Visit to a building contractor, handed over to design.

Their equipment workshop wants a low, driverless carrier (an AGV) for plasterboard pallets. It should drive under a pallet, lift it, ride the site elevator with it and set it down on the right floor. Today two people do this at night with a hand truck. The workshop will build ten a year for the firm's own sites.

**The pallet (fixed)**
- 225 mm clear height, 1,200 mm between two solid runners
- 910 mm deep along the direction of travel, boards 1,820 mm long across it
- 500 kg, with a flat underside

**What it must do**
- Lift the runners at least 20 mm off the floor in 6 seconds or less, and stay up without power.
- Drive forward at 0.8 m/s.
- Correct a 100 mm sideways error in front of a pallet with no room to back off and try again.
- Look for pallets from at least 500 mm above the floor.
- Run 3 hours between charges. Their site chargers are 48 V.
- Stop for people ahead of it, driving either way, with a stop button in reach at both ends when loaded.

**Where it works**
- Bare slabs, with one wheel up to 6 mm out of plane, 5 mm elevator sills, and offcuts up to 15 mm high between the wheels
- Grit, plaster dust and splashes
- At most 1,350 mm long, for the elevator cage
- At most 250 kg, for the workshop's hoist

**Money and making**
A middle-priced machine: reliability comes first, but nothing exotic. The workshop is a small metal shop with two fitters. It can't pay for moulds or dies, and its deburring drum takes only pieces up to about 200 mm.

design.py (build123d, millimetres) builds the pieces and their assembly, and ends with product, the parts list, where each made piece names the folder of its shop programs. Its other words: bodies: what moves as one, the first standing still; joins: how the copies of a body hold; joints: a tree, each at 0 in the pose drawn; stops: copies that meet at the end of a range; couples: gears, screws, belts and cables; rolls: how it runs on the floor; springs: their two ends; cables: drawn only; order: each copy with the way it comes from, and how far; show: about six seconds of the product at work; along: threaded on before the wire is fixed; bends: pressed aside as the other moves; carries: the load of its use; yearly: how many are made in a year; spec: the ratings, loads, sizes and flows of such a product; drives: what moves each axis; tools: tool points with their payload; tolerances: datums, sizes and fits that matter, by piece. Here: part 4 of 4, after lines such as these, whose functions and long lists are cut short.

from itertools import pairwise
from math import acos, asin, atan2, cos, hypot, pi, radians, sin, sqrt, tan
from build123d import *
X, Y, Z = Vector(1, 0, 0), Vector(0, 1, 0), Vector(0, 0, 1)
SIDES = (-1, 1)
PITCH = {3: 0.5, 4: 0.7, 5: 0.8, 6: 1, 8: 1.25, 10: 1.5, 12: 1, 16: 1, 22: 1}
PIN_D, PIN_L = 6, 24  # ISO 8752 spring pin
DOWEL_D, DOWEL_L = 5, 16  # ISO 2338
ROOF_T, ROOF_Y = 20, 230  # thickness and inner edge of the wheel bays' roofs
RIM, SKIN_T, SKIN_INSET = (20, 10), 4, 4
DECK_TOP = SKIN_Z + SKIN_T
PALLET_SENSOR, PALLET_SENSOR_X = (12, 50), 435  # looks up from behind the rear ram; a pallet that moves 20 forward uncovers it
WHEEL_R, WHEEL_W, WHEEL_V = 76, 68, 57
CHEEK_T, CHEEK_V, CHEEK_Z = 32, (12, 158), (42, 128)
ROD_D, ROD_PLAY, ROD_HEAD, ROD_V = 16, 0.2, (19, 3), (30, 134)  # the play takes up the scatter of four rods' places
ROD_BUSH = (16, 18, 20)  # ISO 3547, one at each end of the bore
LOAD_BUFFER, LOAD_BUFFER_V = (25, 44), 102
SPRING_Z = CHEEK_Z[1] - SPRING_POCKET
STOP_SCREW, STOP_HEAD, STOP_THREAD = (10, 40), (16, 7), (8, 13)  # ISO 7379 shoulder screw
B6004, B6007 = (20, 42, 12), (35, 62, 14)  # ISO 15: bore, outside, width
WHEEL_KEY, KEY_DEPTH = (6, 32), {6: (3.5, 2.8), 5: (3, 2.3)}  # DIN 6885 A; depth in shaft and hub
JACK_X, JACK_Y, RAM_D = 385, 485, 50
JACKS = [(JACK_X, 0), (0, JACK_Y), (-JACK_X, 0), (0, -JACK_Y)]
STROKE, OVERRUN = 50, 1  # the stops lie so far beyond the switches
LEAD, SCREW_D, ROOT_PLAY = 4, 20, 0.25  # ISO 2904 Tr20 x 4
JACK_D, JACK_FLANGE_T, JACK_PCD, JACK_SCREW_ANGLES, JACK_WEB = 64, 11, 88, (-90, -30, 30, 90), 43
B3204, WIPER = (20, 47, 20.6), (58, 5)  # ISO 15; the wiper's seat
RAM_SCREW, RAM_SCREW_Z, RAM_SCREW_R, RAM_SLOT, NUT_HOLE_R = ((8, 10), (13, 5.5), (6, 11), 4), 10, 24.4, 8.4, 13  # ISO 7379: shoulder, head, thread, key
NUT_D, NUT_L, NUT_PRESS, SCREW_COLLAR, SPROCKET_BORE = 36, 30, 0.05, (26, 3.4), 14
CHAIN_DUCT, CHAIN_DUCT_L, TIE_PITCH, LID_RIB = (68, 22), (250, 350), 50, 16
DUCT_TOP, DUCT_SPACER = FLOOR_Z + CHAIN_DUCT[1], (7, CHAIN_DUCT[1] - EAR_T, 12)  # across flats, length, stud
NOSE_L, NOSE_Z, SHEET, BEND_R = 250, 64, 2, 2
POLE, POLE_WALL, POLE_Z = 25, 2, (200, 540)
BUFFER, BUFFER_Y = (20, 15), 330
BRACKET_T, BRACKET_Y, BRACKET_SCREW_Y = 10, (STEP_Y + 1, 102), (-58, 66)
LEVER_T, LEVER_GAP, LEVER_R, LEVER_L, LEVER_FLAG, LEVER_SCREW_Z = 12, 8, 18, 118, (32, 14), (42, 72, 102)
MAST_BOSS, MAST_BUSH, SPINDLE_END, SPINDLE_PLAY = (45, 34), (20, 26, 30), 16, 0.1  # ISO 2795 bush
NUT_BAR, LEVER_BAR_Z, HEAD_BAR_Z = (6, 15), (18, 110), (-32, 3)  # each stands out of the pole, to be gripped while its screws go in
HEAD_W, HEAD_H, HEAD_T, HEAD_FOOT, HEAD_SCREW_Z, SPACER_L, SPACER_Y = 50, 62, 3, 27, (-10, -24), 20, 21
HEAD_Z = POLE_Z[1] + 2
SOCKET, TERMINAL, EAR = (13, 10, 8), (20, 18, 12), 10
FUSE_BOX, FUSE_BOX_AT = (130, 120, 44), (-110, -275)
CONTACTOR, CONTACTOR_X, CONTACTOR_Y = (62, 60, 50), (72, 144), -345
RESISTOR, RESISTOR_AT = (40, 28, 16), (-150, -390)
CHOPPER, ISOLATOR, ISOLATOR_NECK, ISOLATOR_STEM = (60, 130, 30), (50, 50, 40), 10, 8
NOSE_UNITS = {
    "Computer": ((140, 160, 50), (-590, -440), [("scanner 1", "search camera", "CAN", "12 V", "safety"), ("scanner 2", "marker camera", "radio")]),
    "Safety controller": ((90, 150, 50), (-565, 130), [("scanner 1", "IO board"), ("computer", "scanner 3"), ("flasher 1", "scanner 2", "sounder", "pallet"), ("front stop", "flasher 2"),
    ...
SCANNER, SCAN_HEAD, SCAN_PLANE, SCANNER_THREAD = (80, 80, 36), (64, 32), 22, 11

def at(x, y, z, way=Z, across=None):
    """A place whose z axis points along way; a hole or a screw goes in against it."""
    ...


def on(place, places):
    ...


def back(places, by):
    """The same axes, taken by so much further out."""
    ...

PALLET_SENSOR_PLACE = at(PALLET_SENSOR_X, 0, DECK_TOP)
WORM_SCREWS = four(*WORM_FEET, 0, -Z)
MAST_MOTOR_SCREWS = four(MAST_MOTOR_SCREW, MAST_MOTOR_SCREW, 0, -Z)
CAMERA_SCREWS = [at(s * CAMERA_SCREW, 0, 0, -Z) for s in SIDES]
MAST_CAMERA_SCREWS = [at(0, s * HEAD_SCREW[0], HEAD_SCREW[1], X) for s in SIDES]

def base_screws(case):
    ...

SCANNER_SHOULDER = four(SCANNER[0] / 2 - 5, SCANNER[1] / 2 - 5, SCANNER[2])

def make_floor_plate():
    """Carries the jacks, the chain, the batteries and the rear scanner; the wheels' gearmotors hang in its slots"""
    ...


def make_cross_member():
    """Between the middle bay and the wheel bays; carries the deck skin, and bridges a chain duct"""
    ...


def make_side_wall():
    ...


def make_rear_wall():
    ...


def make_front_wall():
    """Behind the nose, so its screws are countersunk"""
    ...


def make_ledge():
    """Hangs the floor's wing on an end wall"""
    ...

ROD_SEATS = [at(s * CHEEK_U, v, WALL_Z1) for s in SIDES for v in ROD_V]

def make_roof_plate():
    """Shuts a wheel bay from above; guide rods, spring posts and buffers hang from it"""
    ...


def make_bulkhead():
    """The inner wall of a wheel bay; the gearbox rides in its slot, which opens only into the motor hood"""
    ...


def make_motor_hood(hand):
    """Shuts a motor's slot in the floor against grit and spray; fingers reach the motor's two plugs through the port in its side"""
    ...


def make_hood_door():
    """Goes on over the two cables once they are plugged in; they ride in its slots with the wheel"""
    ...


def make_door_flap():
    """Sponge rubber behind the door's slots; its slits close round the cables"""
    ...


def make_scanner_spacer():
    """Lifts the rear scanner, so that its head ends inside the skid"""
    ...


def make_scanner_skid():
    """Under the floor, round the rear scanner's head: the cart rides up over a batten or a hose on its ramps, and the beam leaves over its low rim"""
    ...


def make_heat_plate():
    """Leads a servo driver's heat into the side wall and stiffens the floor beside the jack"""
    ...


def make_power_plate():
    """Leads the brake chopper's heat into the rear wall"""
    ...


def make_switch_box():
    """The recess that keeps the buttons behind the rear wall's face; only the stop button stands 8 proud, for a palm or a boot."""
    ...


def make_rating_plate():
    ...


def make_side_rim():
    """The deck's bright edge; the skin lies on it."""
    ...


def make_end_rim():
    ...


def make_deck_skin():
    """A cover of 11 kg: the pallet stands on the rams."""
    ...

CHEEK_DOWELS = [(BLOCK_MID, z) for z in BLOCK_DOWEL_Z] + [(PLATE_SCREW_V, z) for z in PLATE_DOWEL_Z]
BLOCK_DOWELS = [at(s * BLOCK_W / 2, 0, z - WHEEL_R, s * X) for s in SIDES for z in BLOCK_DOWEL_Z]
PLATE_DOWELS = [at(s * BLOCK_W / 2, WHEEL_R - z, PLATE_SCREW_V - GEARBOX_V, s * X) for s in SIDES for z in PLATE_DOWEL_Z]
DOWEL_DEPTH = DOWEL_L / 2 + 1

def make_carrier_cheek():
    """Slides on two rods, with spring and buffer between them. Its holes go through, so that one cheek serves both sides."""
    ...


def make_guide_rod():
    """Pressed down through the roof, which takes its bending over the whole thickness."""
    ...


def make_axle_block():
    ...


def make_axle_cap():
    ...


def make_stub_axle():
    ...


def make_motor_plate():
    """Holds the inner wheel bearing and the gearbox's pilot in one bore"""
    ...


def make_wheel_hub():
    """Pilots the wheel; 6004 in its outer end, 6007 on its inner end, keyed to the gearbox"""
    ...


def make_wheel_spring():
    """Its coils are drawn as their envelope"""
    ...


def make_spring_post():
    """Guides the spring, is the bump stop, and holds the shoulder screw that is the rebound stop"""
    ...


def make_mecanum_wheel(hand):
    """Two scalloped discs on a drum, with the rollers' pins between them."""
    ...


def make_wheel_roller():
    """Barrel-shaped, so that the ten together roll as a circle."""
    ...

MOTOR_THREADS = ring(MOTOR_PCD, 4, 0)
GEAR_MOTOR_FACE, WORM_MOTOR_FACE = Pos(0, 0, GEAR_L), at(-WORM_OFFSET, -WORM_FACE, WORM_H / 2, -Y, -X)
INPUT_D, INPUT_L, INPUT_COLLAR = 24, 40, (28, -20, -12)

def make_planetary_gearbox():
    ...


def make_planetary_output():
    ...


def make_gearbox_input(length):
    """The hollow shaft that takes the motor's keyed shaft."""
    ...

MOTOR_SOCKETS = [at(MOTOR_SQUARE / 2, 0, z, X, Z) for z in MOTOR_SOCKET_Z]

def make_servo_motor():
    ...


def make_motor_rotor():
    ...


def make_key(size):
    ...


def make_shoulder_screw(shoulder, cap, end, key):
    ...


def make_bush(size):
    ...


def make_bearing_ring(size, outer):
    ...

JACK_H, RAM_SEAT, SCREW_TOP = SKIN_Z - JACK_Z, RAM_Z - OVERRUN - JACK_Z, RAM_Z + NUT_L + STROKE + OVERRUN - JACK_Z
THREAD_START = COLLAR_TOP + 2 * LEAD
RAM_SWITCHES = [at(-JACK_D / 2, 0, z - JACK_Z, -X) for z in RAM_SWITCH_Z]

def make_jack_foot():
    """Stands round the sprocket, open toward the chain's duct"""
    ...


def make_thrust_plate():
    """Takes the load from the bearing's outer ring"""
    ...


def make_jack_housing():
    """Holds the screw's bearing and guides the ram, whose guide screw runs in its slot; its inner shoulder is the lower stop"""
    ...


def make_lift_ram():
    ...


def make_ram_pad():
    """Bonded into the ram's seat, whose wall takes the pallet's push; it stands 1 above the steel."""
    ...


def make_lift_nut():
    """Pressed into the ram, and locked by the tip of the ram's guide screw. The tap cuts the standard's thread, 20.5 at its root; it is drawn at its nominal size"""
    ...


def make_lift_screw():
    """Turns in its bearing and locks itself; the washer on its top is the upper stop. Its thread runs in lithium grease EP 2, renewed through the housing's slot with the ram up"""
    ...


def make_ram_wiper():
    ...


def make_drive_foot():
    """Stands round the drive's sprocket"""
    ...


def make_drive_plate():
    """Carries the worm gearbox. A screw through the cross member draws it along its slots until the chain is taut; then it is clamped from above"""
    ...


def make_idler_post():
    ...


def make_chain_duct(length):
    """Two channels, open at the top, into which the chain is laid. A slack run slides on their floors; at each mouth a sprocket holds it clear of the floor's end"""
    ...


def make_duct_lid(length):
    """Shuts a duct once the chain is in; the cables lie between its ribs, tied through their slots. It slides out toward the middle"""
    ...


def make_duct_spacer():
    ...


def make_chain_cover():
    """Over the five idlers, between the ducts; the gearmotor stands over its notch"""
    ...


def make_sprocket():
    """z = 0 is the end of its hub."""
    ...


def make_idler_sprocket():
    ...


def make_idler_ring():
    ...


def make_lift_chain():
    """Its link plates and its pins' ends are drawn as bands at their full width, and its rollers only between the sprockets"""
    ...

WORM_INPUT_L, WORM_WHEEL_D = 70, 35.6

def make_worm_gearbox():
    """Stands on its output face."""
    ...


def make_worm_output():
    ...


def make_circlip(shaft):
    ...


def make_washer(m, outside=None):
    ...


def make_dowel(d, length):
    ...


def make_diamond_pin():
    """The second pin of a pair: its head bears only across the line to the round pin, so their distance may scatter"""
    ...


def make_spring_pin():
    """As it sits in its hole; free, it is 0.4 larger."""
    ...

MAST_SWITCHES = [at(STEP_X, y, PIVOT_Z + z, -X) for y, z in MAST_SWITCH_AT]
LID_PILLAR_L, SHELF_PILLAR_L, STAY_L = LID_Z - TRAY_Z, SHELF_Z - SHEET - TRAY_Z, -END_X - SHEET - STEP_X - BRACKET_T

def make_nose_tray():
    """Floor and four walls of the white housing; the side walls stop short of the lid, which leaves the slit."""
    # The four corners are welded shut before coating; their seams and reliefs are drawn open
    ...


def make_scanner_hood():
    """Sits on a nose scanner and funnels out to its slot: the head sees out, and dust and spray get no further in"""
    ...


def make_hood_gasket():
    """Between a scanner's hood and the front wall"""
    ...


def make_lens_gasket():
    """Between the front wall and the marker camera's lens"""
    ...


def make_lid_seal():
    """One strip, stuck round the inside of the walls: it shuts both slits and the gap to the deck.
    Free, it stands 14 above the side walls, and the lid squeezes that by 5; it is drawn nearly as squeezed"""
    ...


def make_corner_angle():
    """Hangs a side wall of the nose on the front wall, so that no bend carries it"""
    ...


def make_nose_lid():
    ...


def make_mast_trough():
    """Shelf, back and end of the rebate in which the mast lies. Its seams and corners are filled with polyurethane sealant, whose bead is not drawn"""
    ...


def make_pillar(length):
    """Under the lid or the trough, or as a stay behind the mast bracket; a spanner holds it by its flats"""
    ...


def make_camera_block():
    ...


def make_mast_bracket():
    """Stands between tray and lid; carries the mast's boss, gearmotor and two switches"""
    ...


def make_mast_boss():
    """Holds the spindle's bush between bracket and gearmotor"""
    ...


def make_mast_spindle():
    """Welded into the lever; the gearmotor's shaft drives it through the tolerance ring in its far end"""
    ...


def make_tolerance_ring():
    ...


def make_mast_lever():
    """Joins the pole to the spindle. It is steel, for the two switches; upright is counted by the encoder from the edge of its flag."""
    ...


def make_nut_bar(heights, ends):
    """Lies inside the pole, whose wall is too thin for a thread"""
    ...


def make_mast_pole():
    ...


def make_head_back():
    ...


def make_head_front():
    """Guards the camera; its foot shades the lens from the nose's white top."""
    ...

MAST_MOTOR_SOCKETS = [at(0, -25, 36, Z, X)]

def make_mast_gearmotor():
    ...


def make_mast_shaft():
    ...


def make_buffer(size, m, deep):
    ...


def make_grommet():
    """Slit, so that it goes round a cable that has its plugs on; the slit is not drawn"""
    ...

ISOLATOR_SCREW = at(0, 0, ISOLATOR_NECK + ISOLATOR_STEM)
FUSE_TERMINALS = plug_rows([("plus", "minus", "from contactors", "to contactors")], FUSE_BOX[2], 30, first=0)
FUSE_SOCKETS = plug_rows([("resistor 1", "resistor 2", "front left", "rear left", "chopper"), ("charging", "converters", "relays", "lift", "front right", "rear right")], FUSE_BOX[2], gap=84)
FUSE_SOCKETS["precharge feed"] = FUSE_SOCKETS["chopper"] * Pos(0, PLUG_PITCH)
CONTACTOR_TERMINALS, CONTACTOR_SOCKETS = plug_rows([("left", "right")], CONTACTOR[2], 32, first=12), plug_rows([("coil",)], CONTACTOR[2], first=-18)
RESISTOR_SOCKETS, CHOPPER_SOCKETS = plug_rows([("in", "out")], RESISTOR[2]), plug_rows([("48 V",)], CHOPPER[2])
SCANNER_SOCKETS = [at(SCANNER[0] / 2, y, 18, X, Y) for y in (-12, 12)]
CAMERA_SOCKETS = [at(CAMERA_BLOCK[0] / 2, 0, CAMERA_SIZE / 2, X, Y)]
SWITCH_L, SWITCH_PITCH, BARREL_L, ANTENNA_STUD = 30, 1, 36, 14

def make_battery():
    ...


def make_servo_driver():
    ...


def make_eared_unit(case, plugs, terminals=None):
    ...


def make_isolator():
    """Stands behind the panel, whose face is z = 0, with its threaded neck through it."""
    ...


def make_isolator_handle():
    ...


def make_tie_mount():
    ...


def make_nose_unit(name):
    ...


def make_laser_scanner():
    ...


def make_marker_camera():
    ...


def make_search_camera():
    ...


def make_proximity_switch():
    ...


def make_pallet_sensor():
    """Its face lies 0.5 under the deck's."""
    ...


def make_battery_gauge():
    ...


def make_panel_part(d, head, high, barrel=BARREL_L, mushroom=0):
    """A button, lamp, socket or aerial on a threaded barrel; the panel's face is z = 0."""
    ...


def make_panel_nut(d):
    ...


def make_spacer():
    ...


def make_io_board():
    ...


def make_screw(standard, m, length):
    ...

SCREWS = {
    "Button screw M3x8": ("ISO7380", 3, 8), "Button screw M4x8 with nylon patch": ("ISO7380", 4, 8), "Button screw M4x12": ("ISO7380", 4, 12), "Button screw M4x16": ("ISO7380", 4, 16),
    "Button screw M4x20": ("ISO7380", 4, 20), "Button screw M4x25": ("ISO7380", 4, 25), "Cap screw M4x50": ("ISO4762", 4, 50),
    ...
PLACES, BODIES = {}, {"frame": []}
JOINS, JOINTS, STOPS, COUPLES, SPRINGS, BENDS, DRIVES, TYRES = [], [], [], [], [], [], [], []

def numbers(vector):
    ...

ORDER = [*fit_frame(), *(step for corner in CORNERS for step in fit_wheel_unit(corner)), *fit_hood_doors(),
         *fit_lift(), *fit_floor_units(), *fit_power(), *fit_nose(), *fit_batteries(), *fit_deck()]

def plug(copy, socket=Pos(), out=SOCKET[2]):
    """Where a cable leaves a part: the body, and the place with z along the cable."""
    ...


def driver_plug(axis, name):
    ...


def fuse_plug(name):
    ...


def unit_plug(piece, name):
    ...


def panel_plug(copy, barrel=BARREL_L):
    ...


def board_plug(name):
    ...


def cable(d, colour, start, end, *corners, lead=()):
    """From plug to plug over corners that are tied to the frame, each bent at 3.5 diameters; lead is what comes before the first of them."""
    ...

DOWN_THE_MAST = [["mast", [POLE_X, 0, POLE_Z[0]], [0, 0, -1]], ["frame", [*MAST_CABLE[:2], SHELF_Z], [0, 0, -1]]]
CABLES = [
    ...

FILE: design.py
    cable(7, "black", plug("Servo motor-1", MOTOR_SOCKETS[0]), driver_plug("front left", "motor"),  # front left motor and brake
          (-208, -207, 76), (-208, -360, 76), (-208, -360, 137.5), (-94, -360, 137.5), (-94, -476, 137.5), (-94, -488, 142)),
    cable(7, "black", plug("Servo motor-2", MOTOR_SOCKETS[0]), driver_plug("rear left", "motor"),  # rear left motor and brake
          (208, -207, 76), (208, -356, 76), (208, -356, 137.5), (94, -356, 137.5), (94, -476, 137.5), (94, -488, 142)),
    cable(7, "black", plug("Servo motor-3", MOTOR_SOCKETS[0]), driver_plug("rear right", "motor"), (208, 207, 76), (208, 360, 76), (208, 360, 142), (94, 360, 142)),  # rear right motor and brake
    cable(7, "black", plug("Servo motor-4", MOTOR_SOCKETS[0]), driver_plug("front right", "motor"),  # front right motor and brake
          (-208, 207, 76), (-208, 360, 76), (-208, 360, 142), (-94, 360, 142)),
    cable(7, "black", plug("Servo motor-5", MOTOR_SOCKETS[0]), driver_plug("lift", "motor"),  # lift motor and brake
          (-44, -233.7, 123.5), (-88, -192, 123.5), (-136, -192, 123.5), (-136, -88, 123.5)),
    cable(5, "green", plug("Servo motor-1", MOTOR_SOCKETS[1]), driver_plug("front left", "encoder"),  # front left encoder
          (-236, -160, 76), (-208, -160, 100.5), (-180, -160, 100.5), (-180, -476, 100.5), (-180, -476, 142), (-116, -476, 142)),
    cable(5, "green", plug("Servo motor-2", MOTOR_SOCKETS[1]), driver_plug("rear left", "encoder"),  # rear left encoder
          (236, -160, 76), (208, -160, 100.5), (180, -160, 100.5), (180, -412, 100.5), (72, -412, 100.5), (72, -412, 142)),
    cable(5, "green", plug("Servo motor-3", MOTOR_SOCKETS[1]), driver_plug("rear right", "encoder"),  # rear right encoder
          (204, 160, 76), (204, 216, 76), (204, 244, 100.5), (204, 336, 100.5), (180, 360, 100.5), (180, 476, 100.5), (180, 476, 142), (116, 476, 142)),
    cable(5, "green", plug("Servo motor-4", MOTOR_SOCKETS[1]), driver_plug("front right", "encoder"),  # front right encoder
          (-280, 160, 76), (-268, 160, 68.5), (-216, 160, 68.5), (-216, 356, 68.5), (-216, 356, 148.5), (-112, 356, 148.5), (-100, 356, 142), (-72, 356, 142)),
    cable(5, "green", plug("Servo motor-5", MOTOR_SOCKETS[1]), driver_plug("lift", "encoder"),  # lift encoder
          (28, -280.7, 123.5), (28, -244, 123.5), (28, -212, 92.5), (28, -88, 92.5), (-48, -88, 92.5), (-72, -88, 116.5), (-114, -88, 116.5)),
    cable(7, "orange", panel_plug("Charging socket-1"), fuse_plug("charging"),  # charging lead and pilot
          (-560, 488, 165), (-484, 488, 165), (-484, 64, 165), (-484, 40, 141.5), (-484, -176, 141.5), (-160, -176, 141.5), (-160, -233, 141.5)),
    cable(5, "orange", fuse_plug("converters"), unit_plug("Converter 24 V", "48 V"),  # 48 V to the converters
          (-140, -233, 132.5), (-140, -108, 132.5), (-140, -96, 124.5), (-140, -64, 124.5), (-212, -64, 124.5), (-212, 64, 124.5), (-488, 64, 124.5), (-488, 204, 124.5), (-520, 265, 124.5)),
    cable(5, "orange", unit_plug("Converter 24 V", "loop"), unit_plug("Converter 12 V", "48 V"),  # 48 V and remote, looped on
          (-560, 265, 124.5), (-560, 296, 124.5), (-545, 312, 124.5), (-545, 350, 124.5)),
    cable(5, "yellow", unit_plug("Safety controller", "drivers"), driver_plug("front right", "stop 1"),  # stop line, from the safety controller
          (-555, 170, 152.5), (-456, 170, 152.5), (-456, 364, 152.5), (-276, 364, 152.5), (-252, 364, 128.5), (-236, 364, 128.5), (-220, 348, 128.5), (-180, 348, 128.5), (-180, 448, 128.5), (-83, 448, 128.5), (-83, 476, 128.5), (-83, 488, 122)),
    cable(5, "yellow", driver_plug("front right", "stop 2"), driver_plug("rear right", "stop 2"), (-61, 448, 122), (127, 448, 122)),  # stop line, on to the rear right
    cable(5, "yellow", driver_plug("rear right", "stop 1"), driver_plug("rear left", "stop 1"),  # stop line, on to the rear left
          (105, 456, 122), (72, 456, 122), (56, 456, 108.5), (28, 456, 108.5), (28, 92, 108.5), (28, 80, 96.5), (28, -92, 96.5), (36, -104, 96.5), (36, -176, 96.5), (36, -188, 108.5), (36, -444, 108.5), (83, -444, 108.5), (83, -472, 108.5), (83, -488, 122)),
    cable(5, "yellow", driver_plug("rear left", "stop 2"), driver_plug("front left", "stop 1"), (61, -448, 122), (-105, -448, 122)),  # stop line, on to the front left
    cable(5, "yellow", driver_plug("front left", "stop 2"), driver_plug("lift", "stop 2"),  # stop line, on to the lift
          (-127, -324, 122), (-108, -304, 122), (-108, -236, 122), (-103, -188, 140.5), (-103, -108, 140.5)),
    cable(4, "yellow", driver_plug("lift", "stop 1"), panel_plug("Brake release-1"),  # brake release, at the stop line's end
          (-125, -108, 116), (-125, -72, 116), (-312, -72, 116), (-324, -72, 109), (-516, -72, 109), (-516, -72, 72), (-588, -72, 72), (-604, -88, 72), (-628, -88, 72), (-628, 68, 72), (-697, 68, 72), (-697, 68, 96), (-697, 70, 104)),
    cable(4, "purple", board_plug("drivers"), driver_plug("front right", "CAN 1"),  # CAN from the IO board
          (-610, -238, 124), (-480, -238, 124), (-480, -238, 92), (-480, -16, 92), (-480, -4, 100), (-480, 64, 100), (-204, 64, 100), (-204, 64, 68), (-204, 208, 68), (-204, 240, 100), (-204, 336, 100), (-180, 360, 100), (-180, 396, 100), (-180, 420, 122), (-180, 444, 122), (-127, 444, 122)),
    cable(4, "purple", driver_plug("front right", "CAN 2"), driver_plug("rear right", "CAN 2"),  # CAN, on to the rear right
          (-105, 448, 122), (-64, 448, 122), (-56, 448, 116), (83, 448, 116), (83, 480, 116), (83, 488, 122)),
    cable(4, "purple", driver_plug("rear right", "CAN 1"), driver_plug("rear left", "CAN 1"),  # CAN, on to the rear left
          (61, 480, 122), (61, 480, 156), (180, 480, 156), (180, 360, 156), (204, 336, 156), (204, -336, 156), (180, -360, 156), (180, -480, 156), (180, -480, 124), (156, -480, 124), (148, -480, 122), (127, -480, 122)),
    cable(4, "purple", driver_plug("rear left", "CAN 2"), driver_plug("front left", "CAN 1"),  # CAN, on to the front left
          (105, -448, 122), (64, -448, 122), (56, -448, 116), (-61, -448, 116), (-61, -480, 116), (-61, -488, 122)),
    cable(4, "purple", driver_plug("front left", "CAN 2"), driver_plug("lift", "CAN 2"),  # CAN, on to the lift, whose driver terminates it
          (-83, -480, 122), (-83, -480, 156), (-180, -480, 156), (-180, -108, 156), (-147, -108, 156)),
    cable(4, "yellow", plug("Handset socket-1", at(0, 0, 8 - BARREL_L, X), 6), plug("Stop button-1", at(0, 0, 8 - BARREL_L, -X), 9), (425, 126, 143), (425, 143, 126)),  # handset, on into the rear stop button's cable
    cable(4, "yellow", panel_plug("Stop button-1"), unit_plug("Safety controller", "rear stop"),  # rear stop button and handset, two channels each
          (380, 164, 126), (380, 126, 126), (208, 126, 126), (208, 126, 74), (208, 60, 74), (208, 60, 104), (-480, 60, 104), (-480, 60, 156), (-480, 160, 156), (-520, 160, 156), (-532, 150, 156), (-555, 150, 156)),
    cable(4, "yellow", panel_plug("Stop button-2"), unit_plug("Safety controller", "front stop"),  # front stop button, two channels
          (-695, 515, 72), (-695, 356, 72), (-620, 356, 72), (-620, 130, 72), (-620, 130, 140), (-575, 130, 140)),
    cable(4, "yellow", plug("Contactor-1", CONTACTOR_SOCKETS["coil"]), unit_plug("Safety controller", "contactor 1"),  # contactor 1, coil and mirror contact
          (72, -363, 148), (72, -312, 148), (-108, -312, 148), (-108, -172, 148), (-452, -172, 148), (-452, -172, 180), (-452, 176, 180), (-452, 176, 140), (-476, 176, 140), (-488, 176, 152), (-536, 176, 152), (-552, 190, 152), (-575, 190, 152)),
    cable(4, "yellow", plug("Contactor-2", CONTACTOR_SOCKETS["coil"]), unit_plug("Safety controller", "contactor 2"),  # contactor 2, coil and mirror contact
          (144, -363, 156), (68, -363, 156), (68, -316, 156), (-112, -316, 156), (-112, -164, 156), (-172, -164, 156), (-184, -164, 148), (-452, -164, 148), (-452, 152, 148), (-452, 164, 140), (-452, 190, 140), (-555, 190, 140)),
    cable(4, "yellow", fuse_plug("relays"), unit_plug("Safety controller", "relays"),  # precharge and charging relays, pilot
          (-120, -233, 148), (-156, -233, 148), (-156, -180, 148), (-456, -180, 148), (-456, -152, 152), (-456, 164, 152), (-575, 164, 152), (-575, 170, 128)),
    cable(4, "grey", panel_plug("Key switch-1"), unit_plug("Converter 24 V", "remote"),  # key switch
          (172, 94, 115), (160, 94, 132), (68, 94, 132), (36, 64, 132), (-488, 64, 132), (-488, 265, 132), (-540, 265, 132)),
    cable(4, "grey", plug("Start button-1", at(0, 0, 8 - BARREL_L, -Y), 9), board_plug("start"),  # start button and its lamp
          (425, 72, 116), (384, 88, 116), (164, 88, 116), (152, 88, 136), (64, 88, 136), (40, 60, 136), (-452, 60, 136), (-452, -16, 136), (-452, -40, 112), (-452, -64, 112), (-512, -64, 112), (-512, -180, 112), (-530, -225, 112)),
    cable(4, "grey", panel_plug("Fault lamp-1"), board_plug("lamp"),  # fault lamp
          (400, 120, 123), (400, 84, 123), (216, 84, 123), (216, -12, 123), (216, -12, 94), (130, -12, 94), (100, -12, 106), (-100, -12, 106), (-130, -12, 94),
          (-296, -12, 94), (-296, -12, 124), (-296, -68, 124), (-330, -68, 116), (-500, -68, 116), (-500, -116, 116), (-500, -124, 120), (-500, -168, 120), (-530, -200, 120), (-530, -241, 120)),
    cable(5, "blue", unit_plug("Converter 24 V", "safety"), unit_plug("Safety controller", "24 V"), (-580, 265, 116.5), (-575, 265, 152.5), (-575, 150, 152.5)),  # 24 V
    cable(4, "blue", unit_plug("Converter 24 V", "IO board"), board_plug("24 V"), (-600, 265, 128), (-600, -162, 128), (-610, -162, 100)),  # 24 V
    cable(4, "blue", unit_plug("Converter 12 V", "computer"), unit_plug("Computer", "12 V"), (-565, 350, 172), (-484, 350, 172), (-484, -450, 172), (-570, -450, 172)),  # 12 V
    cable(4, "yellow", plug("Safety scanner-1", SCANNER_SOCKETS[0]), unit_plug("Safety controller", "scanner 3"),  # rear scanner: supply, field choice and outputs
          (300, 81, 86), (260, 68, 104), (-504, 68, 104), (-504, 68, 180), (-555, 68, 180), (-555, 90, 132)),
    cable(4, "yellow", plug("Pallet sensor-1", at(0, 0, 0, -Z), PALLET_SENSOR[1]), unit_plug("Safety controller", "pallet"),  # pallet sensor
          (435, 0, 144), (435, 42, 144), (380, 42, 144), (300, 86, 144), (-500, 86, 144), (-535, 110, 144)),
    cable(4, "blue", panel_plug("Flasher-1"), unit_plug("Safety controller", "flasher 1"),  # left flasher
          (-670, -495, 90), (-670, -495, 140), (-670, -130, 140), (-606, -100, 140), (-606, 80, 140), (-595, 110, 140)),
    cable(4, "blue", panel_plug("Flasher-2"), unit_plug("Safety controller", "flasher 2"),  # right flasher
          (-670, 495, 90), (-670, 430, 90), (-608, 430, 90), (-608, 430, 168), (-608, 130, 168), (-555, 130, 168)),
    cable(4, "blue", panel_plug("Sounder-1"), unit_plug("Safety controller", "sounder"),  # sounder
          (-646, -150, 90), (-646, -120, 90), (-596, -120, 90), (-596, 40, 90), (-596, 40, 134), (-596, 62, 134), (-580, 85, 156), (-555, 110, 156)),
    cable(3, "grey", plug("Battery gauge-1", at(0, 0, 0, -Z), EAR), plug("Key switch-1", at(0, 0, 8 - BARREL_L, Y), 6), (425, 162, 153), (425, 94, 153)),  # battery gauge
    cable(4, "yellow", plug("Safety scanner-2", SCANNER_SOCKETS[1]), unit_plug("Safety controller", "scanner 1"),  # front left scanner: supply, field choice and outputs
          (-620, -298, 84), (-600, -280, 84), (-508, -280, 84), (-508, 64, 84), (-508, 64, 144), (-540, 64, 144), (-548, 70, 144), (-575, 70, 144)),
    cable(4, "yellow", plug("Safety scanner-3", SCANNER_SOCKETS[0]), unit_plug("Safety controller", "scanner 2"),  # front right scanner: supply, field choice and outputs
          (-575, 298, 84), (-575, 298, 160), (-575, 112, 160), (-575, 112, 140), (-575, 110, 132)),
    cable(4, "green", plug("Safety scanner-2", SCANNER_SOCKETS[0]), unit_plug("Computer", "scanner 1"),  # front left scanner, Ethernet
          (-612, -322, 84), (-612, -322, 108), (-630, -322, 156), (-630, -450, 156)),
    cable(4, "green", plug("Safety scanner-3", SCANNER_SOCKETS[1]), unit_plug("Computer", "scanner 2"),  # front right scanner, Ethernet
          (-484, 322, 84), (-484, 168, 84), (-492, 156, 84), (-492, 68, 84), (-484, 56, 84), (-484, -428, 84), (-484, -428, 136), (-484, -430, 144), (-484, -430, 164), (-604, -430, 164), (-604, -430, 140), (-610, -430, 132)),
    cable(4, "green", unit_plug("Safety controller", "computer"), unit_plug("Computer", "safety"),  # docking request and stop state, Ethernet
          (-575, 90, 148), (-575, 36, 148), (-480, 36, 148), (-480, -412, 148), (-480, -424, 156), (-480, -448, 156), (-500, -448, 156), (-508, -450, 156), (-548, -450, 156), (-548, -450, 136), (-550, -450, 128)),
    cable(4, "black", plug("Search camera-1", at(-POLE / 2, 0, 5, -Z), 0), unit_plug("Computer", "search camera"),  # search camera, USB
          (-657.5, -20, 72), (-657.5, -264, 72), (-624, -264, 72), (-624, -328, 72), (-624, -328, 156), (-624, -450, 156), (-610, -450, 128), lead=DOWN_THE_MAST),
    cable(4, "black", plug("Marker camera-1", CAMERA_SOCKETS[0]), unit_plug("Computer", "marker camera"),  # marker camera, USB
          (-636, 0, 90.5), (-636, -44, 72), (-636, -252, 72), (-612, -276, 72), (-612, -328, 72), (-612, -328, 120), (-590, -328, 172), (-590, -416, 172), (-590, -430, 132)),
    cable(5, "black", plug("Mast gearmotor-1", MAST_MOTOR_SOCKETS[0]), board_plug("mast motor"), (-488, 0, 147.5), (-488, -190, 147.5), (-610, -190, 147.5)),  # mast motor and encoder
    cable(3, "grey", plug("Proximity switch-3", out=SWITCH_L), board_plug("mast up"), (-552, -28, 172.5), (-552, -208, 172.5), (-552, -208, 127.5), (-530, -208, 103.5)),  # mast-up switch
    cable(3, "grey", plug("Proximity switch-4", out=SWITCH_L), board_plug("mast down"), (-548, 88, 163), (-548, 88, 131.5), (-530, 44, 131.5), (-530, -192, 131.5)),  # mast-down switch
    cable(3, "grey", plug("Proximity switch-1", out=SWITCH_L), board_plug("lift down"), (-316, 0, 117), (-316, -60, 117), (-508, -60, 117), (-508, -116, 117), (-530, -160, 117)),  # lift-down switch
    cable(3, "grey", plug("Proximity switch-2", out=SWITCH_L), board_plug("lift up"),  # lift-up switch
          (-312, 0, 159), (-312, 0, 119.5), (-312, -64, 119.5), (-504, -64, 119.5), (-504, -120, 119.5), (-530, -176, 119.5)),
    cable(4, "purple", board_plug("computer"), unit_plug("Computer", "CAN"), (-610, -218, 156), (-576, -218, 156), (-576, -450, 156), (-590, -450, 128)),  # CAN to the computer
    cable(4, "yellow", board_plug("safety"), unit_plug("Safety controller", "IO board"),  # enable and reset
          (-560, -251, 112), (-516, -251, 112), (-516, -251, 72), (-516, 70, 72), (-516, 70, 140), (-555, 70, 140)),
    cable(4, "black", unit_plug("Radio", "computer"), unit_plug("Computer", "radio"), (-570, -310, 156), (-570, -430, 156)),  # radio, USB
    cable(3, "black", panel_plug("Aerial-1", ANTENNA_STUD), unit_plug("Radio", "aerial"),  # aerial lead
          (-660, 470, 71.5), (-480, 470, 71.5), (-480, 470, 111.5), (-480, 208, 111.5), (-456, 208, 111.5), (-456, 208, 87.5), (-456, -212, 87.5), (-456, -212, 127.5), (-484, -212, 127.5), (-484, -312, 127.5), (-524, -312, 127.5), (-532, -310, 127.5), (-548, -310, 127.5), (-548, -310, 111.5), (-550, -310, 103.5)),
]


def copies(piece, shape=None):
    shape = make_screw(*SCREWS[piece]) if shape is None else shape
    return [place * shape for place in PLACES[piece]]


if __name__ == "__main__":
    assembly = Compound(children=[
        *copies("Floor plate", make_floor_plate()),  # Floor plate
        *copies("Cross member", make_cross_member()),  # Cross member
        *copies("Ledge", make_ledge()),  # Ledge
        *copies("Roof plate", make_roof_plate()),  # Roof plate
        *copies("Side wall", make_side_wall()),  # Side wall
        *copies("Rear wall", make_rear_wall()),  # Rear wall
        *copies("Front wall", make_front_wall()),  # Front wall
        *copies("Switch box", make_switch_box()),  # Switch box
        *copies("Bulkhead", make_bulkhead()),  # Bulkhead
        *copies("Motor hood left hand", make_motor_hood(-1)),  # Motor hood left hand
        *copies("Motor hood right hand", make_motor_hood(1)),  # Motor hood right hand
        *copies("Hood door", make_hood_door()),  # Hood door
        *copies("Door flap", make_door_flap()),  # Door flap
        *copies("Scanner spacer", make_scanner_spacer()),  # Scanner spacer
        *copies("Scanner skid", make_scanner_skid()),  # Scanner skid
        *copies("Heat plate", make_heat_plate()),  # Heat plate
        *copies("Power plate", make_power_plate()),  # Power plate
        *copies("Rating plate", make_rating_plate()),  # Rating plate
        *copies("Carrier cheek", make_carrier_cheek()),  # Carrier cheek
        *copies("Guide rod", make_guide_rod()),  # Guide rod
        *copies("Axle block", make_axle_block()),  # Axle block
        *copies("Axle cap", make_axle_cap()),  # Axle cap
        *copies("Motor plate", make_motor_plate()),  # Motor plate
        *copies("Stub axle", make_stub_axle()),  # Stub axle
        *copies("Wheel hub", make_wheel_hub()),  # Wheel hub
        *copies("Wheel spring", make_wheel_spring()),  # Wheel spring
        *copies("Spring post", make_spring_post()),  # Spring post
        *copies("Jack housing", make_jack_housing()),  # Jack housing
        *copies("Jack foot", make_jack_foot()),  # Jack foot
        *copies("Thrust plate", make_thrust_plate()),  # Thrust plate
        *copies("Lift ram", make_lift_ram()),  # Lift ram
        *copies("Ram pad", make_ram_pad()),  # Ram pad
        *copies("Lift nut", make_lift_nut()),  # Lift nut
        *copies("Lift screw", make_lift_screw()),  # Lift screw
        *copies("Idler post", make_idler_post()),  # Idler post
        *copies("Drive foot", make_drive_foot()),  # Drive foot
        *copies("Drive plate", make_drive_plate()),  # Drive plate
        *copies("Chain duct 250", make_chain_duct(CHAIN_DUCT_L[0])),  # Chain duct 250
        *copies("Chain duct 350", make_chain_duct(CHAIN_DUCT_L[1])),  # Chain duct 350
        *copies("Duct lid 250", make_duct_lid(CHAIN_DUCT_L[0])),  # Duct lid 250
        *copies("Duct lid 350", make_duct_lid(CHAIN_DUCT_L[1])),  # Duct lid 350
        *copies("Chain cover", make_chain_cover()),  # Chain cover
        *copies("Side rim", make_side_rim()),  # Side rim
        *copies("End rim", make_end_rim()),  # End rim
        *copies("Deck skin", make_deck_skin()),  # Deck skin
        *copies("Nose tray", make_nose_tray()),  # Nose tray
        *copies("Nose lid", make_nose_lid()),  # Nose lid
        *copies("Mast trough", make_mast_trough()),  # Mast trough
        *copies("Scanner hood", make_scanner_hood()),  # Scanner hood
        *copies("Hood gasket", make_hood_gasket()),  # Hood gasket
        *copies("Lens gasket", make_lens_gasket()),  # Lens gasket
        *copies("Lid seal", make_lid_seal()),  # Lid seal
        *copies("Corner angle", make_corner_angle()),  # Corner angle
        *copies("Shelf pillar", make_pillar(SHELF_PILLAR_L)),  # Shelf pillar
        *copies("Mast stay", make_pillar(STAY_L)),  # Mast stay
        *copies("Lid pillar", make_pillar(LID_PILLAR_L)),  # Lid pillar
        *copies("Camera block", make_camera_block()),  # Camera block
        *copies("Mast bracket", make_mast_bracket()),  # Mast bracket
        *copies("Mast boss", make_mast_boss()),  # Mast boss
        *copies("Mast lever", make_mast_lever()),  # Mast lever
        *copies("Mast spindle", make_mast_spindle()),  # Mast spindle
        *copies("Lever nut bar", make_nut_bar(LEVER_SCREW_Z, LEVER_BAR_Z)),  # Lever nut bar
        *copies("Head nut bar", make_nut_bar(HEAD_SCREW_Z, HEAD_BAR_Z)),  # Head nut bar
        *copies("Mast pole", make_mast_pole()),  # Mast pole
        *copies("Head back", make_head_back()),  # Head back
        *copies("Head front", make_head_front()),  # Head front
        *copies("IO board", make_io_board()),  # IO board
        *copies("Mecanum wheel left hand", make_mecanum_wheel(-1)),  # Mecanum wheel left hand
        *copies("Mecanum wheel right hand", make_mecanum_wheel(1)),  # Mecanum wheel right hand
        *copies("Wheel roller left hand", make_wheel_roller()),  # Wheel roller left hand
        *copies("Wheel roller right hand", make_wheel_roller()),  # Wheel roller right hand
        *copies("Servo motor", make_servo_motor()),  # Servo motor
        *copies("Motor rotor", make_motor_rotor()),  # Motor rotor
        *copies("Planetary gearbox", make_planetary_gearbox()),  # Planetary gearbox
        *copies("Planetary output", make_planetary_output()),  # Planetary output
        *copies("Planetary input", make_gearbox_input(INPUT_L)),  # Planetary input
        *copies("Worm gearbox", make_worm_gearbox()),  # Worm gearbox
        *copies("Worm output", make_worm_output()),  # Worm output
        *copies("Worm input", make_gearbox_input(WORM_INPUT_L)),  # Worm input
        *copies("Bearing 6004 inner ring", make_bearing_ring(B6004, outer=False)),  # Bearing 6004 inner ring
        *copies("Bearing 6004 outer ring", make_bearing_ring(B6004, outer=True)),  # Bearing 6004 outer ring
        *copies("Bearing 6007 inner ring", make_bearing_ring(B6007, outer=False)),  # Bearing 6007 inner ring
        *copies("Bearing 6007 outer ring", make_bearing_ring(B6007, outer=True)),  # Bearing 6007 outer ring
        *copies("Bearing 3204 inner ring", make_bearing_ring(B3204, outer=False)),  # Bearing 3204 inner ring
        *copies("Bearing 3204 outer ring", make_bearing_ring(B3204, outer=True)),  # Bearing 3204 outer ring
        *copies("Wheel key", make_key(WHEEL_KEY)),  # Wheel key
        *copies("Shoulder screw", make_shoulder_screw(STOP_SCREW, STOP_HEAD, STOP_THREAD, 5)),  # Shoulder screw
        *copies("Load buffer", make_buffer(LOAD_BUFFER, 6, 12)),  # Load buffer
        *copies("Carrier dowel", make_dowel(DOWEL_D, DOWEL_L)),  # Carrier dowel
        *copies("Diamond pin", make_diamond_pin()),  # Diamond pin
        *copies("Ram guide screw with thread lock", make_shoulder_screw(*RAM_SCREW)),  # Ram guide screw with thread lock
        *copies("Duct spacer", make_duct_spacer()),  # Duct spacer
        *copies("Ram wiper", make_ram_wiper()),  # Ram wiper
        *copies("Carrier bush", make_bush(ROD_BUSH)),  # Carrier bush
        *copies("Mast bush", make_bush(MAST_BUSH)),  # Mast bush
        *copies("Mast circlip", make_circlip(MAST_BUSH[0])),  # Mast circlip
        *copies("Tolerance ring", make_tolerance_ring()),  # Tolerance ring
        *copies("Sprocket", make_sprocket()),  # Sprocket
        *copies("Idler sprocket", make_idler_sprocket()),  # Idler sprocket
        *copies("Idler ring", make_idler_ring()),  # Idler ring
        *copies("Lift chain", make_lift_chain()),  # Lift chain
        *copies("Wide washer M6", make_washer(6)),  # Wide washer M6
        *copies("Tie mount", make_tie_mount()),  # Tie mount
        *copies("Wide washer M8", make_washer(8)),  # Wide washer M8
        *copies("Washer M6", make_washer(6, 12)),  # Washer M6
        *copies("Spring pin", make_spring_pin()),  # Spring pin
        *copies("Mast gearmotor", make_mast_gearmotor()),  # Mast gearmotor
        *copies("Mast shaft", make_mast_shaft()),  # Mast shaft
        *copies("Mast buffer", make_buffer(BUFFER, 4, 8)),  # Mast buffer
        *copies("Grommet", make_grommet()),  # Grommet
        *copies("Battery", make_battery()),  # Battery
        *copies("Precharge resistor", make_eared_unit(RESISTOR, RESISTOR_SOCKETS)),  # Precharge resistor
        *copies("Servo driver", make_servo_driver()),  # Servo driver
        *copies("Fuse box", make_eared_unit(FUSE_BOX, FUSE_SOCKETS, FUSE_TERMINALS)),  # Fuse box
        *copies("Contactor", make_eared_unit(CONTACTOR, CONTACTOR_SOCKETS, CONTACTOR_TERMINALS)),  # Contactor
        *copies("Brake chopper", make_eared_unit(CHOPPER, CHOPPER_SOCKETS)),  # Brake chopper
        *copies("Battery isolator", make_isolator()),  # Battery isolator
        *copies("Isolator handle", make_isolator_handle()),  # Isolator handle
        *copies("Computer", make_nose_unit("Computer")),  # Computer
        *copies("Safety controller", make_nose_unit("Safety controller")),  # Safety controller
        *copies("Converter 24 V", make_nose_unit("Converter 24 V")),  # Converter 24 V
        *copies("Converter 12 V", make_nose_unit("Converter 12 V")),  # Converter 12 V
        *copies("Radio", make_nose_unit("Radio")),  # Radio
        *copies("Safety scanner", make_laser_scanner()),  # Safety scanner
        *copies("Marker camera", make_marker_camera()),  # Marker camera
        *copies("Search camera", make_search_camera()),  # Search camera
        *copies("Proximity switch", make_proximity_switch()),  # Proximity switch
        *copies("Stop button", make_panel_part(22, 29, 30, mushroom=36)),  # Stop button
        *copies("Start button", make_panel_part(22, 28, 13)),  # Start button
        *copies("Key switch", make_panel_part(16, 19, 12)),  # Key switch
        *copies("Brake release", make_panel_part(16, 19, 12)),  # Brake release
        *copies("Fault lamp", make_panel_part(16, 20, 12)),  # Fault lamp
        *copies("Charging socket", make_panel_part(22, 28, 6)),  # Charging socket
        *copies("Handset socket", make_panel_part(16, 19, 6)),  # Handset socket
        *copies("Aerial", make_panel_part(16, 44, 12, ANTENNA_STUD)),  # Aerial
        *copies("Flasher", make_panel_part(22, 30, 12)),  # Flasher
        *copies("Sounder", make_panel_part(22, 29, 8)),  # Sounder
        *copies("Pallet sensor", make_pallet_sensor()),  # Pallet sensor
        *copies("Battery gauge", make_battery_gauge()),  # Battery gauge
        *copies("Lock nut M12", make_panel_nut(12)),  # Lock nut M12
        *copies("Panel nut M16", make_panel_nut(16)),  # Panel nut M16
        *copies("Panel nut M22", make_panel_nut(22)),  # Panel nut M22
        *copies("Lock nut M8", make_panel_nut(8)),  # Lock nut M8
        *copies("Spacer", make_spacer()),  # Spacer
        *copies("Button screw M3x8"),  # Button screw M3x8

        *copies("Button screw M4x8 with nylon patch"),  # Button screw M4x8 with nylon patch
        *copies("Button screw M4x12"),  # Button screw M4x12
        *copies("Button screw M4x16"),  # Button screw M4x16
        *copies("Button screw M4x20"),  # Button screw M4x20
        *copies("Button screw M4x25"),  # Button screw M4x25
        *copies("Cap screw M4x50"),  # Cap screw M4x50
        *copies("Button screw M6x16 with thread lock"),  # Button screw M6x16 with thread lock
        *copies("Button screw M6x25"),  # Button screw M6x25
        *copies("Button screw M6x30"),  # Button screw M6x30
        *copies("Button screw M8x30 with thread lock"),  # Button screw M8x30 with thread lock
        *copies("Button screw M8x20 with thread lock"),  # Button screw M8x20 with thread lock
        *copies("Cap screw M5x16"),  # Cap screw M5x16
        *copies("Cap screw M6x20"),  # Cap screw M6x20
        *copies("Cap screw M6x40"),  # Cap screw M6x40
        *copies("Cap screw M6x45"),  # Cap screw M6x45
        *copies("Cap screw M6x70"),  # Cap screw M6x70
        *copies("Countersunk screw M4x12"),  # Countersunk screw M4x12
        *copies("Countersunk screw M4x20"),  # Countersunk screw M4x20
        *copies("Countersunk screw M4x25"),  # Countersunk screw M4x25
        *copies("Button screw M6x45"),  # Button screw M6x45
        *copies("Countersunk screw M6x20"),  # Countersunk screw M6x20
        *copies("Countersunk screw M6x25"),  # Countersunk screw M6x25
    ])


# ================================================================ Product
def made(folder, material, finish, **more):
    return {"folder": folder, "material": material, "finish": finish, **more}


def bought(name, grams, finish="steel", material="steel", **more):
    return {"bought": name, "grams": grams, "finish": finish, "material": material, **more}


def threads(m, depth, places, male=False, pitch=None):
    return [{"male": male, "d": m, "pitch": pitch or PITCH[m], "from": numbers(p.position), "to": numbers((p * Pos(0, 0, -depth)).position)} for p in places]


def panel_part(name, grams, colour, d):
    return bought(name, grams, colour + " plastic", "PA6", threads=threads(d, 12, [Pos()], True))


def dowelled_ends(holes):
    """The two end faces of a piece between the cheeks, and its dowel holes."""
    return ([{"at": numbers(p.position), "d": DOWEL_D, "size": "H7", "position": 0.03} for p in back(holes, -DOWEL_DEPTH / 2)]
            + [{"at": numbers(p.position + Vector(0, 1, 1) * DOWEL_D * 0.8), "place": 0.02} for p in holes[::2]])


PAYLOAD = 500
RAMS, PADS = ([f"{piece}-{k + 1}" for k in range(len(JACKS))] for piece in ("Lift ram", "Ram pad"))
AL, AL_SHEET, STEEL, C45 = "aluminium 6061-T6", "aluminium 5052-H32", "mild steel S235", "steel C45"
RED, WHITE, BRIGHT, ZINC, BLACK = "#c8262c paint", "#f2f4f4 paint", "aluminium", "zinc steel", "black plastic"
SERVO = "brushless servo motor 48 V 400 W, 1.27 N m at 3000 rpm, 60 mm flange, with 1.3 N m spring brake and absolute encoder"
PLANETARY = "planetary gearbox 30:1, size 90, two stages, 110 N m"
WORM = "worm gearbox 20:1, size 030, 20 N m, with cross-drilled output shaft"
MECANUM = "Mecanum wheel 152 x 68, {} hand, ten polyurethane rollers on needle bearings, 250 kg"
IDLER_UNIT = "idler sprocket 06B-1, 17 teeth, on a sealed ball bearing, bore 16"
MAST_MOTOR = "worm gear motor 24 V 20 W, 6 N m at 7.5 rpm, self-locking, with Hall encoder and suppression capacitors"
# The bearings are sealed against grit, and have C3 clearance, as both their rings are pressed
BEARINGS = {6004: ("ball bearing 6004-2RS C3, 20 x 42 x 12", 69), 6007: ("ball bearing 6007-2RS C3, 35 x 62 x 14", 155), 3204: ("double-row angular contact ball bearing 3204-2RS C3, 20 x 47 x 20.6", 160)}
UNIT_NAMES = {"Computer": ("fanless computer 12 V 25 W with Ethernet, USB and CAN", 1200), "Safety controller": ("two-channel safety controller 24 V 8 W with motion monitor and field switching", 600),
              "Converter 24 V": ("DC-DC converter 48 V to 24 V 200 W with remote input", 400), "Converter 12 V": ("DC-DC converter 48 V to 12 V 60 W with remote input", 180), "Radio": ("WLAN bridge, USB powered 5 V 3 W, with external aerial", 120)}

product = {
    "name": "Low-floor pallet-lifting AGV with Mecanum wheels",
    "yearly": 10,
    "pieces": {
        "Floor plate": made("floor_plate", AL, BRIGHT), "Cross member": made("cross_member", AL, BRIGHT), "Ledge": made("ledge", AL, BRIGHT), "Roof plate": made("roof_plate", AL, BRIGHT),
        "Side wall": made("side_wall", AL, RED), "Rear wall": made("rear_wall", AL, RED), "Front wall": made("front_wall", AL, RED), "Switch box": made("switch_box", AL, RED),
        "Bulkhead": made("bulkhead", AL, BRIGHT), "Heat plate": made("heat_plate", AL, BRIGHT), "Power plate": made("power_plate", AL, BRIGHT), "Rating plate": made("rating_plate", AL_SHEET, BRIGHT),
        "Carrier cheek": made("carrier_cheek", AL, BRIGHT), "Axle block": made("axle_block", AL, BRIGHT), "Axle cap": made("axle_cap", AL, BRIGHT), "Motor plate": made("motor_plate", AL, BRIGHT),
        **{f"Motor hood {hand} hand": made(f"motor_hood_{hand}", "PA12", BLACK) for hand in ("left", "right")}, "Guide rod": made("guide_rod", "alloy steel 42CrMo4", "chrome"),
        "Stub axle": made("stub_axle", C45, ZINC), "Wheel hub": made("wheel_hub", C45, "blackened steel"), "Wheel spring": made("wheel_spring", "spring steel", "blackened steel"), "Spring post": made("spring_post", STEEL, ZINC),
        "Jack housing": made("jack_housing", AL, BRIGHT, threads=threads(8, (JACK_D - RAM_D) / 2, RAM_SWITCHES, False, SWITCH_PITCH)),
        "Jack foot": made("jack_foot", AL, BRIGHT), "Thrust plate": made("thrust_plate", "structural steel S355", ZINC),
        "Lift ram": made("lift_ram", "stainless steel 303", "stainless steel"),
        "Lift nut": made("lift_nut", "phosphor bronze", "bronze", threads=threads(SCREW_D, NUT_L, [Pos(0, 0, NUT_L)], False, LEAD)),
        "Lift screw": made("lift_screw", C45, "blackened steel", threads=threads(SCREW_D, SCREW_TOP - THREAD_START, [Pos(0, 0, SCREW_TOP)], True, LEAD)),
        "Idler post": made("idler_post", STEEL, ZINC), "Drive foot": made("drive_foot", AL, BRIGHT), "Drive plate": made("drive_plate", AL, BRIGHT),
        **{f"Chain duct {length}": made(f"chain_duct_{length}", "PA12", BLACK) for length in CHAIN_DUCT_L}, "Chain cover": made("chain_cover", "PA12", BLACK),
        "Side rim": made("side_rim", AL, BRIGHT), "End rim": made("end_rim", AL, BRIGHT), "Deck skin": made("deck_skin", AL_SHEET, "#5a5864 paint", threads=threads(PALLET_SENSOR[0], SKIN_T, [PALLET_SENSOR_PLACE])),
        "Nose tray": made("nose_tray", "steel DC01", WHITE), "Nose lid": made("nose_lid", AL_SHEET, WHITE), "Mast trough": made("mast_trough", AL_SHEET, WHITE),
        "Corner angle": made("corner_angle", STEEL, WHITE), "Shelf pillar": made("shelf_pillar", AL, BRIGHT), "Mast stay": made("mast_stay", AL, BRIGHT),
        "Lid pillar": made("lid_pillar", AL, BRIGHT), "Camera block": made("camera_block", AL, BRIGHT), "Mast boss": made("mast_boss", AL, BRIGHT),
        "Mast bracket": made("mast_bracket", AL, BRIGHT, threads=threads(8, BRACKET_T, MAST_SWITCHES, False, SWITCH_PITCH)),
        "Mast lever": made("mast_lever", STEEL, ZINC), "Mast spindle": made("mast_spindle", STEEL, ZINC), "Lever nut bar": made("lever_nut_bar", STEEL, ZINC), "Head nut bar": made("head_nut_bar", STEEL, ZINC),
        "Mast pole": made("mast_pole", "stainless steel 304", "stainless steel"), "Head back": made("head_back", AL_SHEET, BRIGHT), "Head front": made("head_front", AL_SHEET, BRIGHT),
        "IO board": made("io_board", "FR4", "green"),
        **{f"Duct lid {length}": made(f"duct_lid_{length}", "PA12", BLACK) for length in CHAIN_DUCT_L}, "Ram pad": made("ram_pad", "rubber NBR", "#dededa rubber"),
        "Hood door": made("hood_door", "PA12", BLACK), "Door flap": made("door_flap", "foam", "black rubber"),
        "Scanner spacer": made("scanner_spacer", AL, BRIGHT), "Scanner skid": made("scanner_skid", C45, "black paint"),
        "Scanner hood": made("scanner_hood", "PA12", BLACK), "Hood gasket": made("hood_gasket", "foam", "black rubber"), "Lens gasket": made("lens_gasket", "foam", "black rubber"),
        **{f"Mecanum wheel {hand} hand": bought(MECANUM.format(hand), 1200, BRIGHT, "aluminium") for hand in ("left", "right")},
        **{f"Wheel roller {hand} hand": bought(MECANUM.format(hand), 60, "#eeeeea plastic", "TPU") for hand in ("left", "right")},
        "Servo motor": bought(SERVO, 1450, "black paint", "aluminium"), "Motor rotor": bought(SERVO, 400),
        "Planetary gearbox": bought(PLANETARY, 2400, threads=threads(5, 11, on(GEAR_MOTOR_FACE, MOTOR_THREADS))), "Planetary output": bought(PLANETARY, 480), "Planetary input": bought(PLANETARY, 90),
        "Worm gearbox": bought(WORM, 800, "#3a62a8 paint", "aluminium", threads=threads(5, 11, on(WORM_MOTOR_FACE, MOTOR_THREADS)) + threads(6, 15, WORM_SCREWS)),
        "Worm output": bought(WORM, 320), "Worm input": bought(WORM, 190),
        **{f"Bearing {kind} {race} ring": bought(name, round(grams * share)) for kind, (name, grams) in BEARINGS.items() for race, share in (("inner", 0.35), ("outer", 0.65))},
        "Wheel key": bought("parallel key DIN 6885 A 6 x 6 x 32", 9),
        "Shoulder screw": bought("shoulder screw ISO 7379 10 x 40, M8", 38, threads=threads(*STOP_THREAD, [Pos(0, 0, -STOP_SCREW[1])], True)),
        "Ram guide screw with thread lock": bought("shoulder screw ISO 7379 8 x 10, M6", 11, threads=threads(*RAM_SCREW[2], [Pos(0, 0, -RAM_SCREW[0][1])], True)),
        "Duct spacer": bought("hexagon spacer M4 x 18, male and female, with nylon patch", 6, ZINC, threads=threads(4, DUCT_SPACER[2], [Pos()], True) + threads(4, 9, [Pos(0, 0, DUCT_SPACER[1])])),
        "Lid seal": bought("self-adhesive closed-cell EPDM sponge strip 8 x 25, cut to length", 80, "black rubber", "foam"),
        "Load buffer": bought("polyurethane buffer 25 x 44, 80 Shore A, 90 N/mm, with M6 insert", 30, "black rubber", "rubber", threads=threads(6, 12, [at(0, 0, 0, -Z)])),
        "Carrier bush": bought("dry plain bush ISO 3547 16 x 18 x 20, bronze-backed, PTFE-lined", 8, "bronze", "bronze"),
        "Carrier dowel": {"bought": f"ISO2338 {DOWEL_D}x{DOWEL_L}"}, "Washer M6": {"bought": "ISO7089 M6", "finish": ZINC},
        "Diamond pin": bought(f"diamond dowel pin {DOWEL_D} x {DOWEL_L}, hardened and ground, shank p6, head g6", 2),
        "Ram wiper": bought("rod wiper 50 x 58 x 5, NBR in a steel case", 10, "black rubber", "rubber NBR"),
        "Mast bush": bought("sintered bronze bush ISO 2795 20 x 26 x 30", 43, "bronze", "sintered bronze"),
        "Mast circlip": bought("circlip DIN 471 20 x 1.2", 1, "blackened steel", "spring steel", flexible=True), "Tolerance ring": bought("tolerance ring 10 x 12 x 12, slips at 7 N m", 1, material="spring steel"),
        "Sprocket": bought("sprocket 06B-1, 17 teeth, hub 27, bore 14, cross-drilled", 110), "Idler sprocket": bought(IDLER_UNIT, 100), "Idler ring": bought(IDLER_UNIT, 30),
        "Lift chain": bought("roller chain ISO 606 06B-1, maintenance-free, with connecting link", 1550, "blackened steel"),
        "Wide washer M6": bought("washer ISO 7093 M6", 3, ZINC), "Wide washer M8": bought("washer ISO 7093 M8", 6, ZINC),
        "Spring pin": bought(f"slotted spring pin ISO 8752 {PIN_D} x {PIN_L}", 3, "blackened steel", "spring steel"),
        "Mast gearmotor": bought(MAST_MOTOR, 400, threads=threads(4, 9, MAST_MOTOR_SCREWS)), "Mast shaft": bought(MAST_MOTOR, 60),
        "Mast buffer": bought("rubber buffer 20 x 15 with M4 insert", 10, "black rubber", "rubber", threads=threads(4, 8, [at(0, 0, 0, -Z)])),
        "Grommet": bought("slit grommet for a 22 mm hole in 2 mm sheet, bore 7", 3, "black rubber", "rubber"),
        "Tie mount": bought("self-adhesive cable-tie mount 20 x 20", 1, BLACK, "PA6"),
        "Battery": bought("lithium iron phosphate battery 24 V 30 Ah, 720 Wh, for two in series, 150 A for 10 s, with fuse, protection board and thermistors", 7000, "#27437a paint"),
        "Precharge resistor": bought("aluminium-clad resistor 47 ohm 50 W", 45, "gold", "aluminium"),
        "Servo driver": bought("servo driver 48 V, 15 A, 40 A peak, with 24 V logic supply, CAN, safe torque off, safe brake output and safe speed", 280, "black paint", "aluminium"),
        "Fuse box": bought("fuse and relay box 58 V: main fuse 125 A, five of 30 A, chopper 20 A, charging 15 A, converters 10 A, precharge 2 A; two relays", 700, BLACK, "PA6-GF30 V0"),
        "Contactor": bought("DC contactor 48 V 150 A, coil 24 V 3 W with suppressor and mirror contact", 400, BLACK, "PA6-GF30 V0"),
        "Brake chopper": bought("brake chopper 48 V with resistor, on at 58 V, 1500 W for 1 s", 350, "black paint", "aluminium"),
        "Battery isolator": bought("battery isolator switch 58 V 150 A, 22 mm neck", 180, BLACK, "PA6-GF30 V0", threads=threads(22, ISOLATOR_NECK + SHEET, [Pos(0, 0, ISOLATOR_NECK)], True) + threads(4, 10, [ISOLATOR_SCREW])),
        "Isolator handle": bought("handle for an isolator, 8 mm square socket", 10, "red plastic", "PA6"),
        **{piece: bought(name, grams, "#3c3f44 paint", "aluminium", threads=threads(4, 9, base_screws(NOSE_UNITS[piece][0]))) for piece, (name, grams) in UNIT_NAMES.items()},
        "Safety scanner": bought("safety laser scanner IEC 61496 type 3, 24 V 4 W, 270 degrees, 3 m protective field, switchable field sets, Ethernet, IP65", 450, BLACK, "PC", threads=threads(4, SCANNER_THREAD, base_screws(SCANNER) + SCANNER_SHOULDER)),
        "Marker camera": bought("USB camera 5 V 2 W with 6 mm lens", 90, BLACK, "aluminium", threads=threads(4, 7, CAMERA_SCREWS)),
        "Search camera": bought("USB colour camera 5 V 2 W with wide lens", 60, BLACK, "ABS", threads=threads(3, 8, MAST_CAMERA_SCREWS)),
        "Proximity switch": bought("inductive proximity switch M8, 24 V, NPN, 2 mm range", 12, "nickel", "brass", threads=threads(8, SWITCH_L - 6, [at(0, 0, 0, -Z)], True, SWITCH_PITCH)),
        "Stop button": panel_part("emergency stop button 22 mm, two break contacts, 24 V 2 A", 45, "red", 22), "Start button": panel_part("lit push button 22 mm, 24 V", 25, "#35d060", 22),
        "Key switch": panel_part("key switch 16 mm, 60 V 1 A", 20, "grey", 16), "Fault lamp": panel_part("LED pilot lamp 16 mm, 24 V 20 mA", 10, "#ff4030", 16),
        "Handset socket": panel_part("panel socket 16 mm, 8 poles, 24 V, IP65, with cap, for a three-position hold-to-run handset", 15, "black", 16),
        "Brake release": panel_part("key switch 16 mm, spring return, 24 V 3 A", 20, "grey", 16),
        "Charging socket": panel_part("charging socket 22 mm, 60 V 15 A, keyed, with pilot contact and cap", 35, "black", 22), "Aerial": panel_part("puck aerial 2.4 and 5 GHz, M16 stud", 40, "white", 16),
        "Flasher": panel_part("amber LED flasher 22 mm, 24 V 2 W, IP65", 25, "#ffa010", 22), "Sounder": panel_part("sounder 22 mm, 24 V 20 mA, 95 dB, IP65", 25, "black", 22),
        "Pallet sensor": bought("ultrasonic proximity sensor M12, 24 V, 20 to 150 mm, IP67, with plug", 15, BLACK, "PBT-GF30", threads=threads(PALLET_SENSOR[0], PALLET_SENSOR[1] - 10.5, [Pos(0, 0, -0.5)], True)),
        "Battery gauge": bought("self-adhesive battery gauge 48 V 5 mA, IP65", 10, BLACK, "PC"),
        "Lock nut M12": bought("lock nut M12 x 1, thin, for a proximity sensor", 3, "nickel", "brass", threads=threads(12, 4, [Pos(0, 0, 4)])),
        **{f"Panel nut M{d}": bought(f"panel nut M{d} x 1", 3, BLACK, "PA6", threads=threads(d, 4, [Pos(0, 0, 4)])) for d in (16, 22)},
        "Lock nut M8": bought("lock nut M8 x 1, thin, for a proximity switch", 2, "nickel", "brass", threads=threads(8, 4, [Pos(0, 0, 4)], False, SWITCH_PITCH)),
        "Spacer": bought("hexagon spacer M3 x 20, tapped through", 3, "nickel", "brass", threads=threads(3, SPACER_L, [Pos(0, 0, SPACER_L)])),
        **{name: {"bought": f"{standard} M{m}x{length}", "finish": "blackened steel" if name in ("Countersunk screw M6x20", "Countersunk screw M4x12") else ZINC} for name, (standard, m, length) in SCREWS.items()},
    },
    "bodies": BODIES,
    "joins": JOINS,
    "joints": sorted(JOINTS, key=lambda joint: (joint["on"] != "frame") + ("roller" in joint["name"])),
    "stops": STOPS,
    "couples": COUPLES,
    "springs": SPRINGS,
    "bends": BENDS,
    "drives": DRIVES,
    "rolls": {"along": [-1, 0, 0], "wheels": TYRES},  # its Mecanum wheels also take it sideways and turn it on the spot
    "tools": [{"on": pad, "at": [x, y, DECK_TOP], "payload_kg": PAYLOAD / len(JACKS)} for pad, (x, y) in zip(PADS, JACKS)],  # the four rams share the 500 kg
    "carries": [{"on": RAMS, "newtons": 4900}],
    "tolerances": {
        "Carrier cheek": {"general": "ISO 2768-mK", "features": [{"at": [0, v, WHEEL_R], "d": ROD_BUSH[1], "size": "H7", "position": 0.03} for v in ROD_V]
                          + [{"at": [0, v, z], "d": DOWEL_D, "size": "H7", "position": 0.03} for v, z in CHEEK_DOWELS] + [{"at": [s * CHEEK_T / 2, LOAD_BUFFER_V, SPRING_Z], "place": 0.02} for s in SIDES]},
        "Axle block": {"general": "ISO 2768-mK", "features": dowelled_ends(BLOCK_DOWELS)}, "Motor plate": {"general": "ISO 2768-mK", "features": dowelled_ends(PLATE_DOWELS)},
        "Roof plate": {"general": "ISO 2768-mK", "features": [{"at": numbers(p.position), "d": ROD_D, "size": "H7", "position": 0.04} for p in back(ROD_SEATS, -ROOF_T / 2)]},
        "together": [["Floor plate", "Cross member"]],
    },
    "cables": CABLES,
    "order": ORDER,
    "show": [{"move": {"mast": 90}, "seconds": 1.2}, {"move": {"roll": 700}, "seconds": 1.4}, {"move": {"lift": STROKE}, "seconds": 1.2},
             {"move": {"roll": 0}, "seconds": 1.4}, {"move": {"lift": 0}, "seconds": 1}, {"move": {"mast": 0}, "seconds": 1}],
    "spec": {"grams": 190000, "size": [None, None, HEAD_Z + HEAD_H], "volts": 48, "watts": 400, "run_hours": 3, "loads": [{"on": ram, "newtons": 2450, "way": [0, 0, -1]} for ram in RAMS[:2]]},
}
